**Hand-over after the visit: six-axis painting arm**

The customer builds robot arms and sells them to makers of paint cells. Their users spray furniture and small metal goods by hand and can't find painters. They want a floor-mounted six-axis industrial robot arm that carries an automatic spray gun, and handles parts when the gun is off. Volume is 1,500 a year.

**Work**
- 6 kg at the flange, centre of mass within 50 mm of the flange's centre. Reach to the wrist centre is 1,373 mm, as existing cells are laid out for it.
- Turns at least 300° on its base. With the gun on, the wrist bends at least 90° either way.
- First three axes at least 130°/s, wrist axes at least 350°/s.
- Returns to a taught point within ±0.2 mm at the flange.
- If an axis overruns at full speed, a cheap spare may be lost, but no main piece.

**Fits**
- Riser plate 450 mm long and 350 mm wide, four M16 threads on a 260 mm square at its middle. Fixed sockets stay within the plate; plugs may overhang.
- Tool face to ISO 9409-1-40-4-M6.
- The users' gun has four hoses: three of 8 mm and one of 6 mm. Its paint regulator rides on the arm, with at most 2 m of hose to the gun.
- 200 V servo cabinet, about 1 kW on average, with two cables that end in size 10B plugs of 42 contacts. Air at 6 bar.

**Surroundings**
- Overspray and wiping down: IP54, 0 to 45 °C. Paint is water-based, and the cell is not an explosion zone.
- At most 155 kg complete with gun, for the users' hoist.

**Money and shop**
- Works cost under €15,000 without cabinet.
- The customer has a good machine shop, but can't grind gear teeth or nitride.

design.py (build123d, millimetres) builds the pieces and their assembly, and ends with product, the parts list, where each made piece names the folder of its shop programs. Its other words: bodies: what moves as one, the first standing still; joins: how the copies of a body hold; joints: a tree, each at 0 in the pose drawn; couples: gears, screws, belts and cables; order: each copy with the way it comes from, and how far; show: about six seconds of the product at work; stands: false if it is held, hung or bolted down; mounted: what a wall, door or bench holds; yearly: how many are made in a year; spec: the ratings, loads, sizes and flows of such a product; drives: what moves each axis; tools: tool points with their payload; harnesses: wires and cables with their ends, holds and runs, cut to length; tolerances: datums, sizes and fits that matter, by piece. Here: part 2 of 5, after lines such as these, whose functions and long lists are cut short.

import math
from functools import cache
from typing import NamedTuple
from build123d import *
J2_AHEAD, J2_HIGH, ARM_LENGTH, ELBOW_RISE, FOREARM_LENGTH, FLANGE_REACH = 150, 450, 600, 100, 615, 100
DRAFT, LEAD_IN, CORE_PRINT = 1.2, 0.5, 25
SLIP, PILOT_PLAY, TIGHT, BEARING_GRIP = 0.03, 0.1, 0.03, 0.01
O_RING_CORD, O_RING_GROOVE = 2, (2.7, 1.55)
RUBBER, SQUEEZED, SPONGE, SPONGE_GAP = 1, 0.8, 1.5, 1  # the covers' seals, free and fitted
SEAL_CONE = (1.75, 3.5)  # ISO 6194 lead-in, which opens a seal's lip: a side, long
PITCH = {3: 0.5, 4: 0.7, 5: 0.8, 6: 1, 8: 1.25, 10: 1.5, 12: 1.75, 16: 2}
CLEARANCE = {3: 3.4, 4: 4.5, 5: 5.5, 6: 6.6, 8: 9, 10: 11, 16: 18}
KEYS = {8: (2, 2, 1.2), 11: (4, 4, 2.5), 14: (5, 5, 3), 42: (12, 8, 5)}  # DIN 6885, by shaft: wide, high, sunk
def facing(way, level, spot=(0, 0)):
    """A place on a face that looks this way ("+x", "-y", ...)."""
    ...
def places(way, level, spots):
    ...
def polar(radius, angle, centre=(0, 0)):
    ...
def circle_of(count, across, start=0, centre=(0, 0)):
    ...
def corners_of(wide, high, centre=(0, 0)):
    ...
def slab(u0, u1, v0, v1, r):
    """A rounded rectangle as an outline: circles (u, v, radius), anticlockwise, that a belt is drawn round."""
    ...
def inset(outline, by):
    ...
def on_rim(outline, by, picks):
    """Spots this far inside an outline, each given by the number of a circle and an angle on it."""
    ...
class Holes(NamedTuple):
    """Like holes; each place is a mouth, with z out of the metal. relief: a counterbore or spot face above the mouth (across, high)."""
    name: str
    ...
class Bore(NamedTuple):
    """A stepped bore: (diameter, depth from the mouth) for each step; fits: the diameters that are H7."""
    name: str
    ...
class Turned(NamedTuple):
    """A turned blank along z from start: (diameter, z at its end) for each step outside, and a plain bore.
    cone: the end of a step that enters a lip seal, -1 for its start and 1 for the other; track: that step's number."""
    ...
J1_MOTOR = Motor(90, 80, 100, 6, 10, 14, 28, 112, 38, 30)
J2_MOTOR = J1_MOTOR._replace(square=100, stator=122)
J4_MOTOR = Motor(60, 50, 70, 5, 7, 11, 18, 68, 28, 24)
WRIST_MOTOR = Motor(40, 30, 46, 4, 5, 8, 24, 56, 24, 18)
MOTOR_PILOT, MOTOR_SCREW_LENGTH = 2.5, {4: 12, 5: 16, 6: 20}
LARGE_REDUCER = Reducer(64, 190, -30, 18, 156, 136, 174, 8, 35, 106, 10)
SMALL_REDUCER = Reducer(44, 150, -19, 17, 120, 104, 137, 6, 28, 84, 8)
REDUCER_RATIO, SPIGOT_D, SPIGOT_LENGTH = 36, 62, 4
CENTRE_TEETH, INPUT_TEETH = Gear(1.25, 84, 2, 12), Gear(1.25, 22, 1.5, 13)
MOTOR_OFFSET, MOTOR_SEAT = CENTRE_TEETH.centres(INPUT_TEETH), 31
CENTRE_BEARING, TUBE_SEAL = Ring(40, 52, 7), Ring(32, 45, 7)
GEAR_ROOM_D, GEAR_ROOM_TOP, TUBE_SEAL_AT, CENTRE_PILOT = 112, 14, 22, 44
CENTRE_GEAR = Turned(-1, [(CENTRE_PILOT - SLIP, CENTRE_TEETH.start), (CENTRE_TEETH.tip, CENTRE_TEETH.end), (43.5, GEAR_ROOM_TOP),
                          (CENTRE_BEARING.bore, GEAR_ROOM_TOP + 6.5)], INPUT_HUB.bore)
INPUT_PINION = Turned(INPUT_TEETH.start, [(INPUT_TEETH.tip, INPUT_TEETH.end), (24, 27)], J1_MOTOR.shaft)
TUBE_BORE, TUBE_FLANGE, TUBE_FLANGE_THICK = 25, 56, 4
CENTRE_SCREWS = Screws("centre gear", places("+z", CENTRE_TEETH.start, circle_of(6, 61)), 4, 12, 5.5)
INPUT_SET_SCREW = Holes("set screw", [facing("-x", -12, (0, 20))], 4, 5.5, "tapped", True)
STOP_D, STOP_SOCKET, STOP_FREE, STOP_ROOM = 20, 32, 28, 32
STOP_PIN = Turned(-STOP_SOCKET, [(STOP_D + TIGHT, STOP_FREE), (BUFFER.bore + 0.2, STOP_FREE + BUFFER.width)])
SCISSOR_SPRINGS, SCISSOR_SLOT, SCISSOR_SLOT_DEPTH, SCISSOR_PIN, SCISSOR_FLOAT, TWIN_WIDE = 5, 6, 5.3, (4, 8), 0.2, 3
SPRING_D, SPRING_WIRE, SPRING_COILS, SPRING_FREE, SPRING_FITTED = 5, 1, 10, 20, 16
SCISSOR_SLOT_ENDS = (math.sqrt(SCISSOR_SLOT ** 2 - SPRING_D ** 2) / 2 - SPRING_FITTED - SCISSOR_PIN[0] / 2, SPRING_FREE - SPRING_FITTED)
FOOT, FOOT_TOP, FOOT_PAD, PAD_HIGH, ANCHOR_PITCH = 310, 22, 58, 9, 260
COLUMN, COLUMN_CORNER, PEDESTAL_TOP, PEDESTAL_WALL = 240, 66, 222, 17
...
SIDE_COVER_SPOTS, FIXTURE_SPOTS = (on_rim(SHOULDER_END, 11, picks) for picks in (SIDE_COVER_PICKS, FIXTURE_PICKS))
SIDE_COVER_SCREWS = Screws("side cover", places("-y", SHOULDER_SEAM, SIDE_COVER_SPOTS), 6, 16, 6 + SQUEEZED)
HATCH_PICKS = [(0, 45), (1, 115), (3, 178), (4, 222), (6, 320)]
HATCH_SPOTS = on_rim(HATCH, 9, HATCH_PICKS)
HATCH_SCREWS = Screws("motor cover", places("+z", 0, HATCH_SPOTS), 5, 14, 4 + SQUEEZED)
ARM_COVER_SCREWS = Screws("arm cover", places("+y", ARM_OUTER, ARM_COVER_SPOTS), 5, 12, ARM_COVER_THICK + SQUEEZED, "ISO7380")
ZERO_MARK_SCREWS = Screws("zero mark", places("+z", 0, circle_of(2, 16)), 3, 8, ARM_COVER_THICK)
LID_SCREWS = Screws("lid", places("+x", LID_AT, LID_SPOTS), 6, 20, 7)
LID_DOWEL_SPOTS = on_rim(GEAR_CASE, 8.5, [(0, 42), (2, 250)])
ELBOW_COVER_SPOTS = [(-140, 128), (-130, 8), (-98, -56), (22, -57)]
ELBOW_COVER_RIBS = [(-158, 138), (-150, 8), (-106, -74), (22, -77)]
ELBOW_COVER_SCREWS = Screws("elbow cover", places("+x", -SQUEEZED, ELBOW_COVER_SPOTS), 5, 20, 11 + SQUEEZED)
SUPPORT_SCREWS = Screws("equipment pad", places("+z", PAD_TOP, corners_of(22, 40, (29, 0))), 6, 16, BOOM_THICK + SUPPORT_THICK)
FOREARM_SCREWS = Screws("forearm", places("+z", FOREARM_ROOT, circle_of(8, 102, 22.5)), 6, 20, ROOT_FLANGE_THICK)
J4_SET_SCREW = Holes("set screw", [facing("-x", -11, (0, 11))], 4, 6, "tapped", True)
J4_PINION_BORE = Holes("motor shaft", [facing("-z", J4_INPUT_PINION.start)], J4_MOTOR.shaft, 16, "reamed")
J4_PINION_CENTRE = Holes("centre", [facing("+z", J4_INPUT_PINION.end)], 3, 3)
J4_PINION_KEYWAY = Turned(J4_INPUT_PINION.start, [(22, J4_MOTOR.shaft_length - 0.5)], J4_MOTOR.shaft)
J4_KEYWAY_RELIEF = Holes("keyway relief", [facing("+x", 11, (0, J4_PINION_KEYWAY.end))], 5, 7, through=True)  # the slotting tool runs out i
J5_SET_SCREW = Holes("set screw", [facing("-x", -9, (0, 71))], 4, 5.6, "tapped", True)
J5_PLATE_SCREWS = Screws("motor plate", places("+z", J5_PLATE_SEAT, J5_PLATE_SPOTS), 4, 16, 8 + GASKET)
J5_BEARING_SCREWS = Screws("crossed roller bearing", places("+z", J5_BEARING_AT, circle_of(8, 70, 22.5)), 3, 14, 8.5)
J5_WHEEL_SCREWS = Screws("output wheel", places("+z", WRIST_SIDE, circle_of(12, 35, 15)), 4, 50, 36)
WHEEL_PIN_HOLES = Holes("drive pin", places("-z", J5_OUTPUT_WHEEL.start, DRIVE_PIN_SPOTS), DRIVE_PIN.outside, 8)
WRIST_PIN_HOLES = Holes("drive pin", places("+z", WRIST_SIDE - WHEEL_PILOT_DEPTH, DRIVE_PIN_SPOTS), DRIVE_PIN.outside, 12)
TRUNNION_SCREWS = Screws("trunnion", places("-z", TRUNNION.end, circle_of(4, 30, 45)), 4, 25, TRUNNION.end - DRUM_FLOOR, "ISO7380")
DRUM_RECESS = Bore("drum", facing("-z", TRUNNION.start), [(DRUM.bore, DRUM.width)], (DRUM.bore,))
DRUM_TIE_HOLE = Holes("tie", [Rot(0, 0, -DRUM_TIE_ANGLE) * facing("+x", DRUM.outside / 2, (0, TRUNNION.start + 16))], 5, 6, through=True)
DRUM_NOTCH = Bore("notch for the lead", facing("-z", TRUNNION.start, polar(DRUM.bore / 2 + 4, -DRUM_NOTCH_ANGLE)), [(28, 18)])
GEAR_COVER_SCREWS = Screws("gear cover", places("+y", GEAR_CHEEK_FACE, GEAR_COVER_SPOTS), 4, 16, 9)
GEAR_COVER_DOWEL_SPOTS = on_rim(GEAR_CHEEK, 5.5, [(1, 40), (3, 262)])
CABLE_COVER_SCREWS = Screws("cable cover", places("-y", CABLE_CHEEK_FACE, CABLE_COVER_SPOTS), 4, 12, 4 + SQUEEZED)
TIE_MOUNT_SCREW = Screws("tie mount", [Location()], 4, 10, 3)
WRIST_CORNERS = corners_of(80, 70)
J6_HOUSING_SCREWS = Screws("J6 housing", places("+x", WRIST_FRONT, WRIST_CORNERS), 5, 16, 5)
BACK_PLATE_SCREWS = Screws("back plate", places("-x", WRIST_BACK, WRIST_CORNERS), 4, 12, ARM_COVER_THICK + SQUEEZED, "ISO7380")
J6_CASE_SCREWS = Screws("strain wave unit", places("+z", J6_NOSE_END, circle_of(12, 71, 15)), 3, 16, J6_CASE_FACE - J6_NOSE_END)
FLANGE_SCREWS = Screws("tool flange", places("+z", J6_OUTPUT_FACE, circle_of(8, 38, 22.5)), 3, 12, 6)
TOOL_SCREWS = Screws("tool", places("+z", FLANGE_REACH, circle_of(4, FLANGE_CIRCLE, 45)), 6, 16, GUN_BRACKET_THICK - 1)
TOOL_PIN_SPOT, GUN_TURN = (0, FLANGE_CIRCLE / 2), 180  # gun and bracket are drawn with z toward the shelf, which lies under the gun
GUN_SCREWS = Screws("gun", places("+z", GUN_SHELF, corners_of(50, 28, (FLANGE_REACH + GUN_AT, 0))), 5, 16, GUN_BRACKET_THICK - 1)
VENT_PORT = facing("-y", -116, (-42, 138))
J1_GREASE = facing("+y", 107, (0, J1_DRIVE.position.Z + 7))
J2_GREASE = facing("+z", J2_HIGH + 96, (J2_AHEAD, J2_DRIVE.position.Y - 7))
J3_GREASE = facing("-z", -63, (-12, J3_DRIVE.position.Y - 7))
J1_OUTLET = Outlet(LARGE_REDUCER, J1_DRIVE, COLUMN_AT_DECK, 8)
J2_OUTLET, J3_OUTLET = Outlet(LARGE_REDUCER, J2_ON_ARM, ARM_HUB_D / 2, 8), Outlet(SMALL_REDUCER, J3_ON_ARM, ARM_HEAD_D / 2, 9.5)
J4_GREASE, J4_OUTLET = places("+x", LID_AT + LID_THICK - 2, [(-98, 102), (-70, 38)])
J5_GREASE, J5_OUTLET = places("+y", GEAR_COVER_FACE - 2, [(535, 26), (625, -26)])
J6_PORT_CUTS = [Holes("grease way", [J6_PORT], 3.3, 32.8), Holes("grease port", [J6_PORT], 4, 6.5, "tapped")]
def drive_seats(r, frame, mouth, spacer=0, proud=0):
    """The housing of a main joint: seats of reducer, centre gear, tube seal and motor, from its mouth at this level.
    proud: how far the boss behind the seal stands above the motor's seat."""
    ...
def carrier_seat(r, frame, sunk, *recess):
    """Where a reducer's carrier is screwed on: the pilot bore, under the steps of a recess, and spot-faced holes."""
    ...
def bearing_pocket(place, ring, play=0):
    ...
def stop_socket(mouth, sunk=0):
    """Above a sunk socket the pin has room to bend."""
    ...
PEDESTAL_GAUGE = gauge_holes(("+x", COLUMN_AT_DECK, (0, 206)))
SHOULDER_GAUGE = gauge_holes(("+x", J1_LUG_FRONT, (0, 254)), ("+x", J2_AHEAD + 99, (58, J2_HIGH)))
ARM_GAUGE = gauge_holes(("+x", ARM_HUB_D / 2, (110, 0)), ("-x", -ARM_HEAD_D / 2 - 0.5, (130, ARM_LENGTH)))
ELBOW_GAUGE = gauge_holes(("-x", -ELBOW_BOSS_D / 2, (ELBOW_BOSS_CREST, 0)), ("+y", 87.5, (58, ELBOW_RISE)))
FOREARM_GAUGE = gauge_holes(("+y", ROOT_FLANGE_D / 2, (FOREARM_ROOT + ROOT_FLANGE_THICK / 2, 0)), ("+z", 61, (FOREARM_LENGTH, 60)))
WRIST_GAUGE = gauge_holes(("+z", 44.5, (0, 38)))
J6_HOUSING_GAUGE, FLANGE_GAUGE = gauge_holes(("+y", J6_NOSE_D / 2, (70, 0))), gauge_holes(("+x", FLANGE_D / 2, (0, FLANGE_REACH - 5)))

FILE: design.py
# The two cross bars of the transport frame, whose eyebolts stand clear of the shoulder, are screwed to the lifting threads; each thread
# also has room for an eyebolt DIN 580 M12. Two pins in the floor plate locate the foot.
FRONT_LIFTING = Holes("lifting", [Pos(COLUMN_AT_DECK, *spot) * Rot(0, 90 - DRAFT, 0) for spot in FRONT_LIFTING_SPOTS], 12, 24, "tapped")
REAR_LIFTING = FRONT_LIFTING._replace(places=places("+z", REAR_BOX_TOP - 2, REAR_LIFTING_SPOTS), relief=(32, 3))
LOCATING_HOLES = Holes("locating", places("-z", 0, LOCATING_SPOTS), 8, 12, "reamed")
TOOLING_HOLES = Holes("tooling", places("+z", FOOT_TOP, corners_of(170, FOOT - 24)), 8, FOOT_TOP - PAD_HIGH, through=True)
PEDESTAL_CUTS = [
    *carrier_seat(LARGE_REDUCER, J1_DRIVE, 0, (LARGE_REDUCER.flange + 4, CASE_SCREW_ROOM), (LARGE_REDUCER.pilot + 4, PEDESTAL_TOP - J1_SEAT)),
    ANCHOR_SCREWS.clear(3), stop_socket(J1_STOP, J1_STOP_SUNK), PANEL_SCREWS.tapped(),
    BOTTOM_SCREWS.tapped(), REAR_LIFTING, LOCATING_HOLES, J1_OUTLET.socket, EARTH_SCREW.on(PEDESTAL_EARTH).tapped(relief=(20, 3)),
    BRACKET_SCREWS.on(PEDESTAL_BRACKET).tapped(), Holes("vent", [VENT_PORT], 10, PEDESTAL_WALL, "tapped", True, (22, 3))]
# Two pins in these holes locate the shoulder on its cover seat in every later holding
FIXTURE_HOLES = Holes("locating", places("-y", SHOULDER_SEAM, FIXTURE_SPOTS), 8, 10, "reamed")
SHOULDER_CUTS = [
    *drive_seats(LARGE_REDUCER, J1_DRIVE, J1_SPACER.end, SPACER_HIGH, SEAL_BOSS_PROUD), *drive_seats(LARGE_REDUCER, J2_DRIVE, LARGE_REDUCER.flange_at),
    SIDE_COVER_SCREWS.tapped(), HATCH_SCREWS.on(HATCH_SEAT).tapped(), stop_socket(J2_STOP), *(BRACKET_SCREWS.on(p).tapped() for p in SHOULDER_BRACKETS),
    *grease_port(J1_GREASE, 52, 6), *grease_port(J2_GREASE, 41, 5), FIXTURE_HOLES]
ARM_CUTS = [
    *carrier_seat(LARGE_REDUCER, J2_ON_ARM, 3), *carrier_seat(SMALL_REDUCER, J3_ON_ARM, 3), J2_OUTLET.socket, J3_OUTLET.socket, ARM_COVER_SCREWS.tapped(),
    *(TIE_BAR_SCREWS.on(p).tapped(relief=(20, 3)) for p in ARM_TIE_BARS), EARTH_SCREW.on(ARM_EARTH).tapped(relief=(20, 3)), stop_socket(J3_STOP, J3_STOP_SUNK),
    ZERO_MARK_SCREWS.on(ZERO_MARK_PLACE).tapped(), Holes("sand hole", places("-y", ARM_INNER, ARM_CAPS), CAP_HOLE, ARM_PARTING - ARM_INNER, through=True)]
ELBOW_CUTS = [
    *drive_seats(SMALL_REDUCER, J3_DRIVE, J3_DRIVE.position.Y - ELBOW_BOSS_FACE),
    Bore("spindle seat", facing("-x", 0, J4_CENTRE), [(J4_REAR_BEARING.seat, J4_REAR_BEARING.width), (J4_REAR_SEAL.outside, J4_REAR_SEAL_AT + J4_REAR_SEAL.width),
                                                     (58, GEAR_CASE_FLOOR)], (J4_REAR_BEARING.seat, J4_REAR_SEAL.outside)),
    Bore("J4 motor seat", J4_MOTOR_PLACE, [(J4_MOTOR.pilot, MOTOR_PILOT + 0.5), (28, GEAR_CASE_FLOOR)], (J4_MOTOR.pilot,)),
    bearing_pocket(facing("+x", GEAR_CASE_FLOOR, J4_LAY), J4_LAY_BEARING), motor_screws(J4_MOTOR).on(J4_MOTOR_PLACE).tapped(),
    LID_SCREWS.tapped(), Holes("dowel", places("+x", LID_AT, LID_DOWEL_SPOTS), 6, 10, "reamed"), ELBOW_COVER_SCREWS.clear(6),
    SUPPORT_SCREWS.tapped(), BRACKET_SCREWS.on(ELBOW_BRACKET).tapped(), TIE_MOUNT_SCREW.on(ELBOW_TIE_MOUNT).tapped(),
    Holes("air outlet", [facing("+y", ELBOW_WALL_OUTER - 2, AIR_OUTLET)], 12.5, 7, "drilled", True, (24, 3)),
    Holes("grease port", [J3_GREASE], 8, 11, "tapped", True, (14, 6))]
LID_CUTS = [
    Bore("spindle seat", facing("+x", NOSE_END, J4_CENTRE), [(J4_FRONT_SEAL.outside, J4_FRONT_SEAL.width), (J4_FRONT_BEARING.seat, NOSE_END - J4_FRONT_BEARING_AT),
                                                            (73, NOSE_END - LID_AT)], (J4_FRONT_SEAL.outside, J4_FRONT_BEARING.seat)),
    bearing_pocket(facing("-x", LID_AT, J4_LAY), J4_LAY_BEARING, 0.3), bearing_pocket(facing("-x", LID_AT, J4_MOTOR_SPOT), SMALL_BEARING, 0.3), LID_SCREWS.clear(8, 12),
    Holes("dowel", places("-x", LID_AT, LID_DOWEL_SPOTS), 6 + SLIP, 7, "reamed"), Holes("grease port", [J4_GREASE, J4_OUTLET], 8, LID_THICK - 2, "tapped", True, (14, 3))]
ROOT_HOLES = Holes("forearm", [p * facing("-z", 0) for p in FOREARM_SCREWS.places], CLEARANCE[FOREARM_SCREWS.size], ROOT_FLANGE_THICK, through=True).on(ALONG_X)
FOREARM_CUTS = [
    Holes("stop pin", [J5_STOP], J5_STOP_PIN[0] - TIGHT, -CABLE_FLOOR - FORK_GAP, "reamed", True),
    Holes("stop pin", [J4_STOP], WRIST_STOP_D, J4_STOP_DEEP, "reamed"),
    Bore("J5 bearing seat", facing("+y", GEAR_FLOOR, J5_CENTRE), [(J5_BEARING.outside, J5_BEARING.width), (J5_SEAL.outside, 21), (49, GEAR_FLOOR - FORK_GAP)],
         (J5_BEARING.outside, J5_SEAL.outside)),
    bearing_pocket(facing("+y", GEAR_FLOOR, J5_SECOND), J5_SECOND_BEARING), bearing_pocket(facing("+y", GEAR_FLOOR, J5_FIRST), SMALL_BEARING),
    Bore("motor plate seat", facing("+y", GEAR_FLOOR, J5_MOTOR_SPOT), [(J5_PLATE_D, GEAR_FLOOR - J5_PLATE_SEAT), (J5_MOTOR_WAY, 25)], (J5_PLATE_D,)),
    Bore("trunnion seat", facing("-y", CABLE_FLOOR, J5_CENTRE), [(TRUNNION_BEARING.seat, 7.6), (48, -CABLE_FLOOR - FORK_GAP)], (TRUNNION_BEARING.seat,)),
    J5_PLATE_SCREWS.on(J5_MOTOR_FRAME).tapped(), J5_BEARING_SCREWS.on(J5_FRAME).tapped(),
    GEAR_COVER_SCREWS.tapped(), CABLE_COVER_SCREWS.tapped(), TIE_MOUNT_SCREW.on(FOREARM_TIE_MOUNT).tapped(through=-CABLE_FLOOR - FORK_GAP),
    Holes("dowel", places("+y", GEAR_CHEEK_FACE, GEAR_COVER_DOWEL_SPOTS), 4, 7, "reamed")]
GEAR_COVER_CUTS = [
    bearing_pocket(facing("-y", GEAR_ROOF, J5_SECOND), J5_SECOND_BEARING, 0.3), bearing_pocket(facing("-y", GEAR_ROOF, J5_FIRST), SMALL_BEARING, 0.3),
    GEAR_COVER_SCREWS.clear(8, 13), Holes("dowel", places("-y", GEAR_COVER_SEAT, GEAR_COVER_DOWEL_SPOTS), 4 + SLIP, 6, "reamed"),
    Holes("grease port", [J5_GREASE, J5_OUTLET], 8, 9, "tapped", True, (14, 3))]
WRIST_CUTS = [
    Bore("output wheel pilot", facing("+y", WRIST_SIDE), [(J5_BEARING.bore, WHEEL_PILOT_DEPTH)], (J5_BEARING.bore,)),
    Bore("trunnion pilot", facing("-y", -WRIST_SIDE), [(TRUNNION_BEARING.bore, 3), (TRUNNION.bore, 12)], (TRUNNION_BEARING.bore,)),
    Bore("J6 housing pilot", facing("+x", WRIST_FRONT), [(J6_SPIGOT + 2 * O_RING_GROOVE[0], O_RING_GROOVE[1]), (J6_SPIGOT, 8)], (J6_SPIGOT,)),
    J5_WHEEL_SCREWS.on(ALONG_Y).tapped(), WRIST_PIN_HOLES.on(ALONG_Y), TRUNNION_SCREWS.on(ALONG_Y).tapped(through=8), J6_HOUSING_SCREWS.tapped(), BACK_PLATE_SCREWS.tapped()]
J6_HOUSING_CUTS = [
    Bore("strain wave seat", facing("+x", J6_NOSE_END), [(J6_PILOT, 16.5), (26, J6_NOSE_END - J6_MOTOR_SEAT)], (J6_PILOT,)),
    Bore("motor pilot", J6_MOTOR_PLACE, [(WRIST_MOTOR.pilot, MOTOR_PILOT + 0.5)], (WRIST_MOTOR.pilot,)),
    J6_HOUSING_SCREWS.clear(6), J6_CASE_SCREWS.on(ALONG_X).tapped(), motor_screws(WRIST_MOTOR).on(J6_MOTOR_PLACE).tapped(),
    Holes("stop pin", [J6_STOP], J6_STOP_PIN[0] - TIGHT, J6_STOP_DEEP, "reamed")]
SIDE_COVER_CUTS = [SIDE_COVER_SCREWS.clear(2, 12)]
MOTOR_COVER_CUTS = [HATCH_SCREWS.clear(2)]
ELBOW_COVER_CUTS = [ELBOW_COVER_SCREWS.tapped()]
CABLE_COVER_CUTS = [CABLE_COVER_SCREWS.clear(6, 13)]
FLANGE_CUTS = [FLANGE_SCREWS.clear(4, 6), TOOL_SCREWS.tapped(through=10), Holes("pin hole", [facing("+z", FLANGE_REACH, TOOL_PIN_SPOT)], 6, 6, "reamed")]
GUN_BRACKET_CUTS = [TOOL_SCREWS.on(ALONG_X).clear(2), GUN_SCREWS.clear(2), Holes("stop pin", [GUN_STOP], WRIST_STOP_D, GUN_STOP_DEEP, "reamed"),
                    Holes("pin hole", [Rot(GUN_TURN, 0, 0) * facing("-x", FLANGE_REACH, TOOL_PIN_SPOT)], 6, GUN_BRACKET_THICK + 1, "reamed", True)]
PANEL_CUTS = [SOCKET_SCREWS.tapped(PANEL_THICK), BATTERY_SCREWS.tapped(PANEL_THICK), EARTH_STUD_THREAD,
              Holes("standoff", places("-x", PANEL_FACE, corners_of(*BOARD_PITCH, BOARD_SPOT)), 4.2, PANEL_THICK, through=True)]


# ================================================================ features
def belt(outline):
    """The face inside a belt drawn anticlockwise round circles (u, v, radius); a negative radius presses in from outside."""
    if len(outline) == 1:
        return Face(Wire.make_circle(outline[0][2], Plane((*outline[0][:2], 0))))
    normals = []
    for a, b in zip(outline, outline[1:] + outline[:1]):
        heading = math.atan2(b[1] - a[1], b[0] - a[0])
        normals.append(math.degrees(heading - math.acos((a[2] - b[2]) / math.dist(a[:2], b[:2]))))
    edges = []
    for k, (a, b) in enumerate(zip(outline, outline[1:] + outline[:1])):
        come, go = normals[k - 1], normals[k]
        turn = (go - come) % 360 - 360 * (a[2] < 0)
        edges.append(Edge.make_three_point_arc(*(polar(a[2], come + turn * t, a) for t in (0, 0.5, 1))))
        edges.append(Edge.make_line(polar(a[2], go, a), polar(b[2], go, b)))
    return Face(Wire(edges))


def across(axis, level):
    """The sketch plane at this level along an axis."""
    return {"x": Plane.YZ.offset(level), "y": Plane.XZ.offset(-level), "z": Plane.XY.offset(level)}[axis]


def prism(axis, outline, start, end, draft=0, edge=0):
    """An outline drawn out along an axis; it narrows by the draft, and its far edge is rounded."""
    rise = (0, 0, abs(end - start))
    solid = Solid.extrude_taper(belt(outline), rise, draft) if draft else Solid.extrude(belt(outline), rise)
    if edge:
        solid = solid.fillet(edge, solid.faces().sort_by(Axis.Z)[-1].edges())
    if (end < start) != (axis == "y"):
        solid = solid.mirror(Plane.XY)
    return across(axis, start).location * solid


def boss(axis, spot, d, start, end, draft=0, edge=0):
    return prism(axis, [(*spot, d / 2)], start, end, draft, edge)


def blend(axis, *sections):
    """A ruled loft through (level, outline) sections."""
    return Solid.make_loft([across(axis, level).location * belt(outline).outer_wire() for level, outline in sections], ruled=True)


def flowing(*sections):
    """A smooth loft through (place, outline) sections."""
    return Solid.make_loft([place * belt(outline).outer_wire() for place, outline in sections])


def sector(centre, inner, outer, start, end, r=3):
    """The outline of a lug between two radii and two angles."""
    trim = lambda radius: math.degrees(r / radius)
    return [(*polar(radius, angle, centre), r) for radius, angle in (
        (inner + r, start + trim(inner)), (outer - r, start + trim(outer)), (outer - r, end - trim(outer)), (inner + r, end - trim(inner)))]


def spun(profile):
    """A closed profile of (radius, z), revolved about z."""
    corners = [p for p, q in zip(profile, profile[1:] + profile[:1]) if math.dist(p, q) > 1e-6]
    return Solid.revolve(Face(Wire.make_polygon([(r, 0, z) for r, z in corners])), 360, Axis.Z)


def hole_tool(h):
    r, top = h.d / 2, h.relief[1] if h.relief else 0
    mouth = [(0, top), (h.relief[0] / 2, top), (h.relief[0] / 2, 0)] if h.relief else [(0, 0)]
    if h.through or h.kind in ("drilled", "flat"):
        return spun([*mouth, (r, 0), (r, -h.depth), (0, -h.depth)])
    pilot, floor = pilot_hole(h)
    return spun([*mouth, (r, 0), (r, -h.depth), (pilot / 2, -h.depth), (pilot / 2, -floor), (0, -floor)])


def pilot_hole(h):
    """Diameter and depth of the drilling under a thread or a reamed hole."""
    return (round(h.d - PITCH[h.d] + 0.01, 1), h.depth + 2 * PITCH[h.d]) if h.kind == "tapped" else (round(h.d) - 0.2, h.depth + 1)


def bore_tool(b):
    profile, top = [(0, 0)], 0
    for d, depth in b.steps:
        lead = LEAD_IN * (d in b.fits)
        profile += [(d / 2 + lead, -top), (d / 2, -top - lead), (d / 2, -depth)]
        top = depth
    return spun([*profile, (0, -top)])


def machine(*cuts):
    """Cuts bores and holes into the part in hand."""
    for cut in cuts:
        tools = [cut.place * bore_tool(cut)] if isinstance(cut, Bore) else [p * hole_tool(cut) for p in cut.places]
        add(tools, mode=Mode.SUBTRACT, clean=False)


def contour(t):
    """The outside of a turned blank as (radius, z), with a lead-in on each edge that has room for one."""
    radii, levels = [0, *(d / 2 for d, _ in t.steps), 0], [t.start, *(z for _, z in t.steps)]
    profile = []
    for before, r, after, z0, z1 in zip(radii, radii[1:], radii[2:], levels, levels[1:]):
        first, last = (LEAD_IN * (r - other > 1.5 * LEAD_IN and z1 - z0 > 2) for other in (before, after))
        profile += [(r - first, z0), (r, z0 + first), (r, z1 - last), (r - last, z1)]
    (side, long), r, corner = SEAL_CONE, radii[t.track + 1], 4 * t.track
    if t.cone < 0:
        profile[corner:corner + 2] = [(r - side, levels[t.track]), (r, levels[t.track] + long)]
    if t.cone > 0:
        profile[corner + 2:corner + 4] = [(r, levels[t.track + 1] - long), (r - side, levels[t.track + 1])]
    return [p for p, q in zip(profile, [None, *profile]) if p != q]


def turn(t):
    """Revolves a turned blank into the part in hand."""
    r, lead = t.bore / 2, LEAD_IN * bool(t.bore)
    add(spun([*contour(t), (r + lead, t.end), (r, t.end - lead), (r, t.start + lead), (r + lead, t.start)]))

def hob(g):
    """Cuts 20 degree involute teeth into the part in hand; one tooth stands on +x."""
    pitch, involute = g.module * g.teeth / 2, lambda a: math.tan(a) - a
    base, root, tip = pitch * math.cos(math.radians(20)), pitch - 1.25 * g.module, pitch + 1.1 * g.module
    half = lambda r: math.degrees((math.pi * g.module / 2 - g.backlash) / (2 * pitch) + involute(math.radians(20)) - involute(math.acos(min(base / r, 1))))
    foot = max(base, root)
    flank, edges = (foot, (2 * foot + tip) / 3 + 0.2 * g.module, tip), []
    for k in range(g.teeth):
        at, step = 360 * k / g.teeth, 360 / g.teeth
        for side in (-1, 1):
            edges.append(Edge.make_three_point_arc(*(polar(r, at + side * half(r)) for r in flank)))
            if foot > root:
                edges.append(Edge.make_line(polar(root, at + side * half(foot)), polar(foot, at + side * half(foot))))
        edges.append(Edge.make_line(polar(tip, at - half(tip)), polar(tip, at + half(tip))))
        edges.append(Edge.make_line(polar(root, at + half(foot)), polar(root, at + step - half(foot))))
    gaps = Face(Wire.make_circle(tip + 1), [Wire.combine(edges)[0]])
    extrude(Pos(0, 0, g.start) * gaps, g.end - g.start, dir=(0, 0, 1), mode=Mode.SUBTRACT, clean=False)


def keyway_top(bore):
    wide, high, sunk = KEYS[bore]
    return bore / 2 - sunk + high + 0.2


def broach(t):
    """Cuts a keyway on +x through the bore of the part in hand."""
    with Locations((0, 0, t.start)):
        Box(keyway_top(t.bore), KEYS[t.bore][0], t.end - t.start, align=(Align.MIN, Align.CENTER, Align.MIN), mode=Mode.SUBTRACT)


def spring_slots(s):
    """Cuts the slots of a scissor gear's springs, and its winding hole, into the wheel in hand."""
    with BuildSketch(*(Plane(pin) for pin in s.pins)) as slots:
        with Locations((0, sum(SCISSOR_SLOT_ENDS) / 2)):
            SlotCenterToCenter(SCISSOR_SLOT_ENDS[1] - SCISSOR_SLOT_ENDS[0], SCISSOR_SLOT, rotation=90)
    extrude(slots.sketch, -SCISSOR_SLOT_DEPTH, mode=Mode.SUBTRACT)
    machine(s.winding_hole(s.wheel))


UP, DOWN = (Align.CENTER, Align.CENTER, Align.MIN), (Align.CENTER, Align.CENTER, Align.MAX)


# ================================================================ castings: each is its skin, less its room, then machined
# The aluminium castings come from the foundry in T6
@cache
def pedestal_skin():
    with BuildPart() as skin:
        add(prism("z", slab(-FOOT / 2, FOOT / 2, -FOOT / 2, FOOT / 2, 12), PAD_HIGH, FOOT_TOP, DRAFT, 2))
        column = slab(-COLUMN / 2, COLUMN / 2, -COLUMN / 2, COLUMN / 2, COLUMN_CORNER)
        add(prism("z", column, FOOT_TOP, PEDESTAL_TOP, DRAFT, 6))
        foot_face = skin.faces().filter_by(Plane.XY).filter_by_position(Axis.Z, FOOT_TOP - 0.1, FOOT_TOP + 0.1)[0]
        fillet(foot_face.inner_wires()[0].edges(), 12)
        for x, y in corners_of(FOOT - FOOT_PAD - 2, FOOT - FOOT_PAD - 2):
            add(prism("z", slab(x - FOOT_PAD / 2, x + FOOT_PAD / 2, y - FOOT_PAD / 2, y + FOOT_PAD / 2, 11), PAD_HIGH, 0, DRAFT))
        add(prism("z", slab(PANEL_AT - 20, -60, -REAR_BOX_WIDE / 2, REAR_BOX_WIDE / 2, 10), PAD_HIGH, REAR_BOX_TOP, 1, 6))
        add(prism("z", [(-J1_STOP_RADIUS, 0, 26), (-100, 0, 34)], REAR_BOX_TOP - 5, PEDESTAL_TOP, 3, 3))  # post of the J1 stop
        add(prism("z", BOTTOM_PLATE, PAD_HIGH, BOTTOM_SEAT, 3))
        split(bisect_by=across("x", PANEL_AT))
    return skin.part


@cache
def pedestal_room():
    half = COLUMN / 2 - PEDESTAL_WALL + 1
    with BuildPart() as room:
        add(prism("z", slab(-half, half, -half, half, COLUMN_CORNER - PEDESTAL_WALL), -CORE_PRINT, DECK_UNDERSIDE + 3, DRAFT, 2))
        add(boss("z", (0, 0), 134, DECK_UNDERSIDE + 4, DECK_UNDERSIDE), mode=Mode.SUBTRACT)
        add(prism("z", slab(-12, 12, -COLUMN / 2, -50, 4), DECK_UNDERSIDE + 4, DECK_UNDERSIDE + 1), mode=Mode.SUBTRACT)  # rib of the grease outlet
        add(prism("x", PANEL_WINDOW, -70, PANEL_AT - CORE_PRINT))
        add([boss("z", spot, 28, REAR_BOX_TOP, REAR_BOX_TOP - 37, edge=3) for spot in REAR_LIFTING_SPOTS], mode=Mode.SUBTRACT)
        add(prism("x", [(*PEDESTAL_EARTH_SPOT, 8), (*polar(24, 225, PEDESTAL_EARTH_SPOT), 10)], PEDESTAL_EARTH_AT - 2, PEDESTAL_EARTH_AT + 20), mode=Mode.SUBTRACT)
        add(prism("y", SIDE_RECESS, RECESS_FLOOR, -COLUMN / 2 - CORE_PRINT))
    return room.part


def make_pedestal():
    with BuildPart() as part:
        add(pedestal_skin())
        add(pedestal_room(), mode=Mode.SUBTRACT)
        machine(TOOLING_HOLES, *PEDESTAL_CUTS, FRONT_LIFTING, *J1_OUTLET.drillings, *PEDESTAL_GAUGE)
    return part.part


def shoulder_section(y, barrel, back, bottom, chin_at, chin_r, cove, wall=0):
    """The barrel round J2, the roof that falls from it to the back, and the chin under it."""
    (upper, lower), slope = SHOULDER_CORNERS, math.radians(SHOULDER_SLOPE)
    eave = J2_HIGH + (barrel - upper) / math.cos(slope) - (J2_AHEAD - back - upper) * math.tan(slope)
    chin = (chin_at - chin_r, CHIN_BOTTOM + chin_r)
    apart, to_barrel, to_chin = math.dist(chin, J2_CENTRE), math.hypot(barrel + cove, 3), math.hypot(chin_r + cove, 3)
    toward = math.atan2(J2_HIGH - chin[1], J2_AHEAD - chin[0]) - math.acos((apart ** 2 + to_chin ** 2 - to_barrel ** 2) / (2 * apart * to_chin))
    outline = [(*J2_CENTRE, barrel), (back + upper, eave, upper), (back + lower, bottom + lower, lower), (SHOULDER_HEEL, bottom + 2 * lower - 1, 2 * lower),
               (*chin, chin_r), (*polar(to_chin, math.degrees(toward), chin), -cove)]
    return across("y", y).location, inset(outline, wall)


@cache
def shoulder_skin():
    with BuildPart() as skin:
        add([flowing(*(shoulder_section(*row) for row in SHOULDER_ROWS if side * row[0] >= 0)) for side in (-1, 1)])
        fillet(skin.faces().sort_by(Axis.Y)[-1].edges(), CHEEK_EDGE)
        add(flowing(*((Pos(0, 0, z), outline) for z, outline in BELLY)))
        for outline in ([(*J2_CENTRE, LARGE_REDUCER.flange / 2 + 7)], slab(96, 300, 250, 600, 10), J2_STOP_RECESS):  # room for reducer, arm and stop
            add(prism("y", outline, SHOULDER_CHEEK + 1, SHOULDER_FACE, 3), mode=Mode.SUBTRACT)
        add(prism("y", inset(SHOULDER_END, -0.3), SHOULDER_SEAM + SEAM_LAND, SHOULDER_SEAM, 2))
        add(prism("x", J1_LUG, J1_LUG_BACK, J1_LUG_FRONT, edge=3))
        add(boss("z", (0, 0), TURRET_D, TURRET_FACE, TURRET_TOP))
        add(Solid.make_cone(TURRET_D / 2, TURRET_D / 4, 40, across("z", TURRET_TOP)))
        split(bisect_by=Plane(HATCH_SEAT), keep=Keep.BOTTOM)
    return skin.part


def motor_pad(m, start):
    """The raised seat of a main motor, in its drive's frame."""
    half = m.square / 2 + 1
    return prism("z", slab(MOTOR_OFFSET - half, MOTOR_OFFSET + half, -half, half, 10), start, MOTOR_SEAT)


@cache
def shoulder_room():
    mouth, *middle, cheek = SHOULDER_ROWS
    rows = [(mouth[0] + 2, *mouth[1:]), *middle, (cheek[0] + 1, *cheek[1:])]
    with BuildPart() as room:
        add(flowing(*(shoulder_section(*row, SHOULDER_WALL) for row in rows)))
        split(bisect_by=across("y", SHOULDER_CHEEK - SHOULDER_WALL))
        add(blend("z", *BELLY_ROOM))
        add(prism("y", inset(SHOULDER_END, SHOULDER_WALL + 1), SHOULDER_SEAM - CORE_PRINT, SHOULDER_SEAM + SEAM_LAND + 3))
        add(prism("y", slab(60, 300, 250, 600, 10), SHOULDER_FACE - 9, 100), mode=Mode.SUBTRACT)
        add(boss("y", J2_CENTRE, LARGE_REDUCER.flange + 28, 100, J2_DRIVE.position.Y - J2_FLOOR), mode=Mode.SUBTRACT)
        add(prism("y", [(*J2_CENTRE, 66), (*polar(95, 90, J2_CENTRE), 10)], 60, J2_MOTOR_LEVEL + 8), mode=Mode.SUBTRACT)
        add(boss("y", J2_CENTRE, 108, 60, J2_MOTOR_LEVEL), mode=Mode.SUBTRACT)
        add(J2_DRIVE * motor_pad(J2_MOTOR, -10), mode=Mode.SUBTRACT)
        add(prism("y", inset(J2_STOP_RECESS, -J2_STOP_WALL), 100, SHOULDER_FACE - STOP_SOCKET - J2_STOP_WALL), mode=Mode.SUBTRACT)
        add(SHOULDER_BRACKETS[0] * prism("z", slab(-2, BRACKET_FOOT + 2, -14, 14, 6), -20, 0, 2), mode=Mode.SUBTRACT)
        add(J1_DRIVE * motor_pad(J1_MOTOR, 0), mode=Mode.SUBTRACT)
        seal_boss = boss("z", (0, 0), SEAL_BOSS_D, TUBE_SEAL_AT, MOTOR_SEAT + SEAL_BOSS_PROUD, SEAL_BOSS_SLOPE)
        add(J1_DRIVE * seal_boss.cut(Pos(0, 0, SEAL_BOSS_PROUD) * motor_pad(J1_MOTOR, 0)), mode=Mode.SUBTRACT)
        split(bisect_by=Plane(HATCH_SEAT).offset(-16), keep=Keep.BOTTOM)
        add(prism("z", HATCH_WINDOW, J2_HIGH, HATCH_AT + CORE_PRINT).split(Plane(HATCH_SEAT).offset(CORE_PRINT), Keep.BOTTOM))
        for spot, rim in zip(SIDE_COVER_SPOTS + FIXTURE_SPOTS, on_rim(SHOULDER_END, -25, SIDE_COVER_PICKS + FIXTURE_PICKS)):
            add(prism("y", [(*spot, 9), (*rim, 16)], SHOULDER_SEAM - CORE_PRINT, SHOULDER_SEAM + 20), mode=Mode.SUBTRACT)
    return room.part


def make_shoulder():
    with BuildPart() as part:
        add(shoulder_skin())
        add(shoulder_room(), mode=Mode.SUBTRACT)
        machine(*SHOULDER_CUTS, *SHOULDER_GAUGE)
    return part.part


@cache
def side_cover_skin():
    with BuildPart() as skin:
        add(blend("y", (SIDE_COVER_SEAT, SHOULDER_END), (SHOULDER_SEAM - 12, inset(SHOULDER_END, 2)), (SIDE_COVER_FACE, SIDE_COVER_CROWN)))
        fillet(skin.faces().sort_by(Axis.Y)[0].edges(), 8)
        for spot, rim in zip(SIDE_COVER_SPOTS, on_rim(SHOULDER_END, -10, SIDE_COVER_PICKS)):
            add(prism("y", [(*spot, 8.5), (*rim, 12)], SIDE_COVER_FACE - 1, SHOULDER_SEAM - SIDE_COVER_SCREWS.grip - 1.5, 2), mode=Mode.SUBTRACT)
    return skin.part


@cache
def side_cover_room():
    with BuildPart() as room:
        add(blend("y", (SIDE_COVER_SEAT, inset(SHOULDER_END, 6)), (SHOULDER_SEAM - 11, inset(SHOULDER_END, 7)), (SIDE_COVER_FACE + COVER_WALL, inset(SIDE_COVER_CROWN, 3))))
        for spot, rim in zip(SIDE_COVER_SPOTS, on_rim(SHOULDER_END, -10, SIDE_COVER_PICKS)):
            add(prism("y", [(*spot, 12.5), (*rim, 16)], SIDE_COVER_FACE, SHOULDER_SEAM + 1, 2), mode=Mode.SUBTRACT)
    return room.part


def make_side_cover():
    with BuildPart() as part:
        add(side_cover_skin())
        add(side_cover_room(), mode=Mode.SUBTRACT)
        machine(*SIDE_COVER_CUTS)
    return part.part


def hood(wall=0):
    """It rises from the seat and rounds over into a flat crown."""
    sections = []
    for angle in (8, 28, 48, 66, 82):
        rise, shrink = ((f(math.radians(angle)) - f(math.radians(8))) / (f(math.radians(82)) - f(math.radians(8))) for f in (math.sin, math.cos))
        outline = [tuple(a + (b - a) * shrink for a, b in zip(foot, crown)) for foot, crown in zip(HATCH, HOOD_CROWN)]
        sections.append((Pos(0, 0, SQUEEZED + (HOOD_FRONT_HIGH - wall) * rise) * Rot(0, HOOD_RISE * rise, 0), inset(outline, 1.25 * wall * (1 - shrink))))
    return flowing(*sections)


@cache
def motor_cover_blank():
    def notches(wall, floor):
        return [prism("z", [(*spot, 8 + wall), (*rim, 10 + wall)], 60, floor, 1.5) for spot, rim in zip(HATCH_SPOTS, on_rim(HATCH, -10, HATCH_PICKS))]
    with BuildPart() as blank:
        add(hood())
        add(notches(0, HATCH_SCREWS.grip + 1), mode=Mode.SUBTRACT)
        add(hood(COVER_WALL).cut(*notches(COVER_WALL, 0)), mode=Mode.SUBTRACT)
    return blank.part


def make_motor_cover():
    with BuildPart() as part:
        add(motor_cover_blank())
        machine(*MOTOR_COVER_CUTS)
    return part.part


@cache
def lower_arm_skin():
    with BuildPart() as skin:
        add(prism("y", ARM_OUTLINE, ARM_PARTING, ARM_OUTER, DRAFT, 4))
        add(prism("y", ARM_OUTLINE, ARM_PARTING, ARM_INNER, DRAFT, 3))
        add(boss("y", (0, 0), ARM_HUB_D, ARM_INNER, ARM_HUB_FACE, DRAFT, 2))
        add(boss("y", (0, ARM_LENGTH), SMALL_REDUCER.carrier + 4, ARM_INNER, J3_SEAT, 10))
        for level in (ARM_INNER + 3, ARM_PARTING + ZERO_MARK[0]):
            add(prism("y", slab(-10, 10, ARM_LENGTH + 62, ARM_LENGTH + ZERO_MARK_AT, 2), ARM_PARTING, level, DRAFT))
        for angles in J2_LUGS:
            add(prism("y", sector((0, 0), 80, J2_STOP_RADIUS + 8, *angles), ARM_PARTING, ARM_HUB_FACE + 1, DRAFT))
        add(boss("y", (0, 0), LARGE_REDUCER.pilot + 8, ARM_HUB_FACE, J2_SEAT, 10), mode=Mode.SUBTRACT)
    return skin.part


@cache
def lower_arm_room():
    with BuildPart() as room:
        add(prism("y", inset(ARM_OUTLINE, ARM_WALL), ARM_ROOF - 6, ARM_PARTING, 1, 5))
        add(prism("y", inset(ARM_OUTLINE, ARM_WALL), ARM_ROOF - 6, ARM_ROOF, 1, 4))
        add([prism("y", window, ARM_ROOF - 5, ARM_OUTER + CORE_PRINT, 1) for window in ARM_WINDOWS])
        add(boss("y", (0, 0), 156, ARM_PARTING + 1, ARM_HUB_FLOOR + 2, 3, 4))
        add(boss("y", (0, ARM_LENGTH), 130, ARM_PARTING - 1, ARM_HEAD_FLOOR + 2), mode=Mode.SUBTRACT)
        add([boss("y", spot, 17, ARM_PARTING - 1, ARM_OUTER + CORE_PRINT + 1, 1) for spot in ARM_COVER_SPOTS], mode=Mode.SUBTRACT)
        add(boss("y", J3_STOP_SPOT, STOP_ROOM + 18, ARM_PARTING - 1, ARM_ROOF + 1, 6), mode=Mode.SUBTRACT)
        posts = [ARM_EARTH_SPOT, *(spot for middle in ARM_TIES for spot in circle_of(2, TIE_BAR_PITCH, 0, middle))]
        add([boss("y", spot, 16, ARM_PARTING - 1, ARM_TIE_LEVEL + 2, 2) for spot in posts], mode=Mode.SUBTRACT)
    return room.part


def make_lower_arm():
    with BuildPart() as part:
        add(lower_arm_skin())
        add(lower_arm_room(), mode=Mode.SUBTRACT)
        machine(*ARM_CUTS, *J2_OUTLET.drillings, *J3_OUTLET.drillings, *ARM_GAUGE)
    return part.part


def elbow_shell(wall=0):
    """The hood behind the bulkhead; its left side belongs to the housing, the rest is the cover."""
    shell = blend("x", *((x, inset(outline, wall)) for x, outline in ((0, BULKHEAD), (ELBOW_KNEE, ELBOW_COVER_KNEE), (ELBOW_BACK + wall, ELBOW_COVER_BACK))))
    return shell.fillet(15 - wall, shell.faces().sort_by(Axis.X)[0].edges())


@cache
def elbow_skin():
    with BuildPart() as skin:
        add(prism("x", BULKHEAD, 0, BULKHEAD_THICK, DRAFT, 4))
        add(prism("x", inset(GEAR_CASE, -1), BULKHEAD_THICK - 6, LID_AT, 1))
        add(elbow_shell().split(across("y", J3_MOTOR_LEVEL), Keep.BOTTOM))
        add(boss("y", (0, 0), 137, J3_MOTOR_LEVEL, ELBOW_WALL_OUTER))
        add(boss("y", (0, 0), ELBOW_BOSS_D - 2 * SEAM_STEP, ELBOW_BOSS_CREST, 73, edge=10))
        add([boss("y", (0, 0), ELBOW_BOSS_D, ELBOW_BOSS_CREST, end, edge=edge) for end, edge in ((ELBOW_BOSS_SEAM, 1), (ELBOW_BOSS_FACE, 4))])
        add(blend("x", *WEDGE).cut(*(prism("x", [(*spot, 8.5), (*rim, 12)], LID_AT, BULKHEAD_THICK, 2) for spot, rim in zip(ELBOW_COVER_SPOTS[1:], ELBOW_COVER_RIBS[1:]))))
        add(prism("x", EQUIPMENT_PAD, 0, PAD_LENGTH, DRAFT).split(across("z", PAD_TOP), Keep.BOTTOM))
        add(prism("y", sector((0, 0), 80, J3_STOP_RADIUS + 12, *J3_LUG), J3_LUG_BACK, ELBOW_BOSS_FACE))
    return skin.part


@cache
def elbow_room():
    with BuildPart() as room:
        add(prism("x", inset(GEAR_CASE, GEAR_CASE_WALL), LID_AT, GEAR_CASE_FLOOR, 1, 2))
        add(prism("x", inset(GEAR_CASE, GEAR_CASE_WALL - 2), LID_AT + CORE_PRINT, LID_AT, 1))
        add(boss("y", (0, 0), TUNNEL_BORE, J3_MOTOR_LEVEL, TUNNEL_END, edge=12))
        add(blend("x", *WEDGE_ROOM))
        add(blend("y", (J3_MOTOR_LEVEL - CORE_PRINT, ELBOW_POCKET), (J3_MOTOR_LEVEL + 3, ELBOW_POCKET), (ELBOW_WALL_OUTER - 9, ELBOW_POCKET_FLOOR)))
    return room.part


def make_elbow_housing():
    with BuildPart() as part:
        add(elbow_skin())
        add(elbow_room(), mode=Mode.SUBTRACT)
        machine(*ELBOW_CUTS, *ELBOW_GAUGE)
    return part.part


@cache
def gear_lid_blank():
    with BuildPart() as blank:
        add(prism("x", GEAR_CASE, LID_AT, LID_AT + LID_THICK, 3, 4))
        add(boss("x", J4_CENTRE, NOSE_D, LID_AT + LID_THICK, NOSE_END, 12, 3))
        lid_face = blank.faces().filter_by(Plane.YZ).sort_by(Axis.X)[1]
        fillet(lid_face.inner_wires()[0].edges(), 8)
        add(prism("x", J4_STOP_LUG, LID_AT + LID_THICK - 2, FOREARM_ROOT + 10, DRAFT, 1.5))
    return blank.part


def make_gear_lid():
    with BuildPart() as part:
        add(gear_lid_blank())
        machine(*LID_CUTS)
    return part.part


@cache
def elbow_cover_blank():
    with BuildPart() as blank:
        add(elbow_shell())
        room = elbow_shell(COVER_WALL + 0.5)
        for spot, rim in zip(ELBOW_COVER_SPOTS, ELBOW_COVER_RIBS):
            room -= blend("x", (1, [(*spot, 5), (*rim, 6)]), (ELBOW_BACK, [(*spot, 8), (*rim, 9)]))
        add(room, mode=Mode.SUBTRACT)
        split(bisect_by=across("y", ELBOW_COVER_EDGE))
        split(bisect_by=across("x", -SQUEEZED), keep=Keep.BOTTOM)
    return blank.part


def make_elbow_cover():
    with BuildPart() as part:
        add(elbow_cover_blank())
        machine(*ELBOW_COVER_CUTS)
    return part.part


def tube_through(rows, wall=0):
    return Solid.make_loft([Wire([Edge.make_ellipse(wide - wall, high - wall, across("x", x))]) for x, wide, high in rows])


@cache
def forearm_skin():
    with BuildPart() as skin:
        add(blend("y", (CABLE_CHEEK_FACE, CABLE_CHEEK), (-FORK_GAP + 2, CABLE_CHEEK_ROOT), (0, inset(GEAR_CHEEK, -1.7)), (GEAR_CHEEK_FACE, GEAR_CHEEK)))
        add(prism("y", slab(INDEX_PAD_AT - 10, INDEX_PAD_AT, -14, 14, 1.5), FORK_GAP - 1, FORK_GAP + INDEX_PLATE[0] + 2, DRAFT))
        add(tube_through(FOREARM_ROWS))
        add([boss("x", (0, 0), ROOT_FLANGE_D, FOREARM_ROOT, ROOT_FLANGE_FRONT), boss("x", (0, 0), ROOT_COLLAR_D, ROOT_FLANGE_FRONT, ROOT_FLANGE_FRONT + 8, edge=1)])
        add(boss("x", (0, 0), FOREARM_PILOT.outside - SLIP, FOREARM_ROOT, FOREARM_ROOT - FOREARM_PILOT.width))
        chamfer(skin.faces().sort_by(Axis.X)[0].edges(), LEAD_IN)
    return skin.part


@cache
def forearm_room():
    with BuildPart() as room:
        add(tube_through(FOREARM_ROWS, FOREARM_WALL) & prism("x", slab(-100, J5_MOTOR_SEAT - 18, -60, 60, 5), FOREARM_ROOT + 22, 470))
        add(boss("x", (0, 0), FOREARM_PILOT.bore, FOREARM_ROOT + 23, FOREARM_ROOT - FOREARM_PILOT.width - CORE_PRINT))
        add(prism("y", [(J5_MOTOR_SPOT[0] + 1, 0, 27)], CABLE_FLOOR - 1, J5_MOTOR_SEAT - 11))
        add(prism("y", slab(430, FORK_THROAT - 7, -36, 36, 22), 30, CABLE_FLOOR + 4))
        rim = inset(CABLE_CHEEK, CHEEK_RIM)
        add(blend("y", (CABLE_CHEEK_FACE - CORE_PRINT, rim), (CABLE_CHEEK_FACE + 13, rim), (CABLE_FLOOR, [*rim[:3], (468, 0, 34), rim[4]])))
        add(prism("y", inset(GEAR_CHEEK, CHEEK_RIM), GEAR_CHEEK_FACE + CORE_PRINT, GEAR_FLOOR))
        add(prism("z", slab(FORK_THROAT, 700, -FORK_GAP, FORK_GAP, 5), -75, 75))
    return room.part


def make_forearm():
    with BuildPart() as part:
        add(forearm_skin())
        add(forearm_room(), mode=Mode.SUBTRACT)
        machine(*FOREARM_CUTS, ROOT_HOLES, *FOREARM_GAUGE)
    return part.part


@cache
def gear_cover_blank():
    with BuildPart() as blank:
        add(prism("y", GEAR_CHEEK, GEAR_COVER_SEAT, GEAR_COVER_FACE, 2, 9))
        add(prism("y", inset(GEAR_CHEEK, CHEEK_RIM), GEAR_COVER_SEAT, GEAR_ROOF, 3), mode=Mode.SUBTRACT)
    return blank.part

def make_gear_cover():
    with BuildPart() as part:
        add(gear_cover_blank())
        machine(*GEAR_COVER_CUTS)
    return part.part


@cache
def cable_cover_blank():
    with BuildPart() as blank:
        add(prism("y", CABLE_CHEEK, CABLE_COVER_SEAT, CABLE_COVER_FACE, 2, 4))
        add(prism("y", inset(CABLE_CHEEK, CHEEK_RIM + 5), CABLE_COVER_SEAT, CABLE_COVER_FACE + COVER_WALL, 5, 3), mode=Mode.SUBTRACT)
    return blank.part


def make_cable_cover():
    with BuildPart() as part:
        add(cable_cover_blank())
        machine(*CABLE_COVER_CUTS)
    return part.part


WRIST_SECTION = slab(-WRIST_WIDE / 2, WRIST_WIDE / 2, -WRIST_HIGH / 2, WRIST_HIGH / 2, 7)


@cache
def wrist_skin():
    with BuildPart() as skin:
        a, b, c, d = WRIST_SECTION
        ridge = b[1] + b[0] * math.tan(math.radians(DRAFT))  # drafted from the middle
        add(prism("x", [a, b, (0, ridge, b[2]), c, d, (0, -ridge, b[2])], WRIST_BACK, WRIST_FRONT))
        for side in (-1, 1):
            add(boss("y", (0, 0), WRIST_BOSS_D, side * (WRIST_SIDE - 3), side * WRIST_SIDE, 20))
    return skin.part


@cache
def wrist_room():
    with BuildPart() as room:
        add(prism("x", inset(WRIST_SECTION, WRIST_WALL), WRIST_BACK - CORE_PRINT, WRIST_FRONT - 8))
        for y, z in WRIST_CORNERS:
            add(prism("x", slab(1.25 * y - 17, 1.25 * y + 17, 1.25 * z - 16, 1.25 * z + 16, 7), WRIST_BACK - CORE_PRINT, WRIST_FRONT), mode=Mode.SUBTRACT)
        add([boss("y", (0, 0), WRIST_HIGH, -WRIST_SIDE, TRUNNION_BOSS_THICK - WRIST_SIDE, 15), boss("y", (0, 0), 54, WRIST_SIDE, WRIST_SIDE - WHEEL_BOSS_THICK, 5, 3)], mode=Mode.SUBTRACT)
    return room.part


def make_wrist_body():
    with BuildPart() as part:
        add(wrist_skin())
        add(wrist_room(), mode=Mode.SUBTRACT)
        with BuildSketch(across("y", -WRIST_SIDE)):
            with BuildLine(mode=Mode.PRIVATE):
                path = CenterArc((0, 0), J5_STOP_RADIUS, 180 - J5_GROOVE_SWEEP, 2 * J5_GROOVE_SWEEP)
            SlotArc(path, J5_GROOVE)
        extrude(amount=-J5_GROOVE_DEPTH, mode=Mode.SUBTRACT)
        machine(*WRIST_CUTS, *WRIST_GAUGE)
    return part.part


def make_j6_housing():
    with BuildPart() as part:
        with BuildSketch(across("x", WRIST_FRONT)):
            add(belt(WRIST_SECTION))
        extrude(amount=J6_PLATE_FACE - WRIST_FRONT)
        with BuildSketch(across("x", J6_PLATE_FACE)):
            Circle(J6_NOSE_D / 2)
        extrude(amount=J6_NOSE_END - J6_PLATE_FACE)
        with BuildSketch(across("x", J6_MOTOR_SEAT)):
            Circle((J6_SPIGOT - PILOT_PLAY) / 2)
        extrude(amount=WRIST_FRONT - J6_MOTOR_SEAT)
        ends = part.faces().sort_by(Axis.X)
        chamfer(ends[0].edges() + ends[-1].edges(), LEAD_IN)
        machine(*J6_HOUSING_CUTS, *J6_PORT_CUTS, *J6_HOUSING_GAUGE)
    return part.part


@cache
def gun_bracket_blank():
    half, face, top, end = GUN_BRACKET_WIDE / 2, FLANGE_REACH + GUN_BRACKET_THICK + 1, GUN_SHELF + GUN_BRACKET_THICK + 1, FLANGE_REACH + GUN_SHELF_LENGTH
    angle = [(FLANGE_REACH - 5, -40, 2), (face - 2, -40, 2), (face + 4, GUN_SHELF - 3, -4), (end - 2, GUN_SHELF + 3, 2), (end - 2, top - 2, 2), (FLANGE_REACH - 5, top - 2, 2)]
    rib = [(face - 4, 22, 2), (face + 64, GUN_SHELF + 5, 2), (face - 4, GUN_SHELF + 5, 2)]
    with BuildPart() as blank:
        add([prism("y", angle, 0, side * half, DRAFT) for side in (-1, 1)])
        add([prism("y", rib, 0, side * 4, DRAFT, 2) for side in (-1, 1)])
        fillet(blank.edges(Select.NEW), 3)
        add(prism("x", [(0, -4, half + 0.5), (0, 2 * top, half + 0.5)], FLANGE_REACH, end + 1), mode=Mode.INTERSECT)
        add(prism("z", slab(FLANGE_REACH + GUN_AT - 32, FLANGE_REACH + GUN_AT + 32, -22, 22, 4), GUN_SHELF + 2, GUN_SHELF, 10))
        add(boss("x", (0, J6_STOP_RADIUS), 16, FLANGE_REACH + 2, GUN_STOP_FACE, DRAFT))  # socket of the J6 stop
    return blank.part


def make_gun_bracket():
    with BuildPart() as part:
        add(gun_bracket_blank())
        machine(*GUN_BRACKET_CUTS)
    return part.part


# ================================================================ gears and other turned pieces
def make_centre_gear():
    with BuildPart() as part:
        turn(CENTRE_GEAR)
        machine(CENTRE_SCREWS.clear(4.5))
        hob(CENTRE_TEETH)
    return part.part


def make_input_pinion():
    with BuildPart() as part:
        turn(INPUT_PINION)
        broach(INPUT_PINION)
        machine(INPUT_SET_SCREW)
        hob(INPUT_TEETH)
    return part.part


def cable_tube_blank(r):
    seat = -r.length - SPIGOT_LENGTH
    return Turned(seat - TUBE_FLANGE_THICK, [(TUBE_FLANGE, seat), (TUBE_SEAL.bore, MOTOR_SEAT - 0.5)], TUBE_BORE, cone=1, track=1)


def cable_tube(r):
    with BuildPart() as part:
        turn(cable_tube_blank(r))
        machine(tube_screws(r).clear())
    return part.part


def make_long_cable_tube():
    return cable_tube(LARGE_REDUCER)


def make_short_cable_tube():
    return cable_tube(SMALL_REDUCER)


SPACER_HOLES = Holes("reducer case", case_screws(LARGE_REDUCER).places, CLEARANCE[LARGE_REDUCER.case_screw], SPACER_HIGH, through=True)


def make_j1_spacer():
    with BuildPart() as part:
        turn(J1_SPACER)
        machine(SPACER_HOLES)
    return part.part


def plain_gear(blank, teeth):
    with BuildPart() as part:
        turn(blank)
        hob(teeth)
    return part.part


def make_j4_input_pinion():
    with BuildPart() as part:
        turn(J4_INPUT_PINION)
        machine(J4_PINION_BORE, J4_SET_SCREW, J4_KEYWAY_RELIEF, J4_PINION_CENTRE)
        broach(J4_PINION_KEYWAY)
        hob(J4_INPUT_TEETH)
    return part.part


def make_j4_first_wheel():
    return plain_gear(J4_FIRST_WHEEL, J4_FIRST_TEETH)


def make_j4_layshaft():
    return plain_gear(J4_LAYSHAFT, J4_PINION_TEETH)


def make_j4_output_wheel():
    with BuildPart() as part:
        turn(J4_OUTPUT_WHEEL)
        broach(J4_OUTPUT_WHEEL)
        spring_slots(J4_SCISSOR)
        hob(J4_OUTPUT_TEETH)
    return part.part


def twin_holes(s):
    return [Holes("spring pin", [Rot(0, 0, -s.lead) * pin * Pos(0, 0, TWIN_WIDE) for pin in s.pins], SCISSOR_PIN[0], TWIN_WIDE, through=True), s.winding_hole(s.twin)]


def twin(blank, s):
    with BuildPart() as part:
        turn(blank)
        machine(*twin_holes(s))
        hob(s.twin)
    return part.part


def make_j4_scissor_gear():
    return twin(J4_TWIN, J4_SCISSOR)


def make_j5_scissor_gear():
    return twin(J5_TWIN, J5_SCISSOR)


def make_scissor_spring():
    with BuildPart() as part:
        Cylinder(SPRING_D / 2, SPRING_FITTED, align=UP)
        Hole(SPRING_D / 2 - SPRING_WIRE)
    return part.part


def make_stop_pin():
    with BuildPart() as part:
        turn(STOP_PIN)
    return part.part


def make_wrist_stop_pin():
    with BuildPart() as part:
        turn(WRIST_STOP_PIN)
    return part.part


def make_j4_sleeve():
    with BuildPart() as part:
        turn(J4_SLEEVE)
    return part.part


def make_key(shaft, length, at):
    """DIN 6885 A, where it lies in its shaft."""
    wide, high, sunk = KEYS[shaft]
    with BuildPart() as part:
        with BuildSketch(Plane.YZ.offset(shaft / 2 - sunk)):
            with Locations((0, at)):
                SlotOverall(length, wide, rotation=90)
        extrude(amount=high)
    return part.part


SPINDLE_HOLES = FOREARM_SCREWS.tapped(through=FOREARM_ROOT - NOSE_END - 1)
SPINDLE_RECESS = Bore("forearm pilot", facing("+z", FOREARM_ROOT), [(FOREARM_PILOT.outside, FOREARM_PILOT.width + 2)], (FOREARM_PILOT.outside,))


def make_j4_spindle():
    with BuildPart() as part:
        turn(J4_SPINDLE)
        add(make_key(J4_OUTPUT_WHEEL.bore, SPINDLE_KEY_LENGTH, SPINDLE_KEY_AT), mode=Mode.SUBTRACT)
        machine(SPINDLE_HOLES, SPINDLE_RECESS)
    return part.part


def make_j5_input_pinion():
    with BuildPart() as part:
        turn(J5_INPUT_PINION)
        broach(J5_INPUT_PINION)
        machine(J5_SET_SCREW)
        hob(J5_INPUT_TEETH)
    return part.part


def make_j5_layshaft():
    return plain_gear(J5_LAYSHAFT, J5_PINION_TEETH)


def make_j5_first_wheel():
    return plain_gear(J5_FIRST_WHEEL, J5_FIRST_TEETH)


def make_j5_second_wheel():
    return plain_gear(J5_SECOND_WHEEL, J5_SECOND_TEETH)


def make_j5_output_wheel():
    with BuildPart() as part:
        turn(J5_OUTPUT_WHEEL)
        machine(J5_WHEEL_SCREWS.clear(5), WHEEL_PIN_HOLES)
        spring_slots(J5_SCISSOR)
        hob(J5_OUTPUT_TEETH)
    return part.part


SEAL_RING_HOLES = J5_WHEEL_SCREWS._replace(grip=J5_SEAL_RING.end - J5_SEAL_RING.start).clear()
MOTOR_PLATE_HOLES = [J5_PLATE_SCREWS.clear(), motor_screws(WRIST_MOTOR).on(J5_MOTOR_PLACE).tapped()]


def make_j5_seal_ring():
    with BuildPart() as part:
        turn(J5_SEAL_RING)
        machine(SEAL_RING_HOLES)
    return part.part


def make_j5_motor_plate():
    with BuildPart() as part:
        turn(J5_MOTOR_PLATE)
        machine(*MOTOR_PLATE_HOLES)
    return part.part


def make_trunnion():
    with BuildPart() as part:
        turn(TRUNNION)
        machine(DRUM_RECESS, DRUM_NOTCH, DRUM_TIE_HOLE, TRUNNION_SCREWS.clear())
    return part.part


def make_tool_flange():
    with BuildPart() as part:
        turn(TOOL_FLANGE)
        machine(*FLANGE_CUTS, *FLANGE_GAUGE)
    return part.part
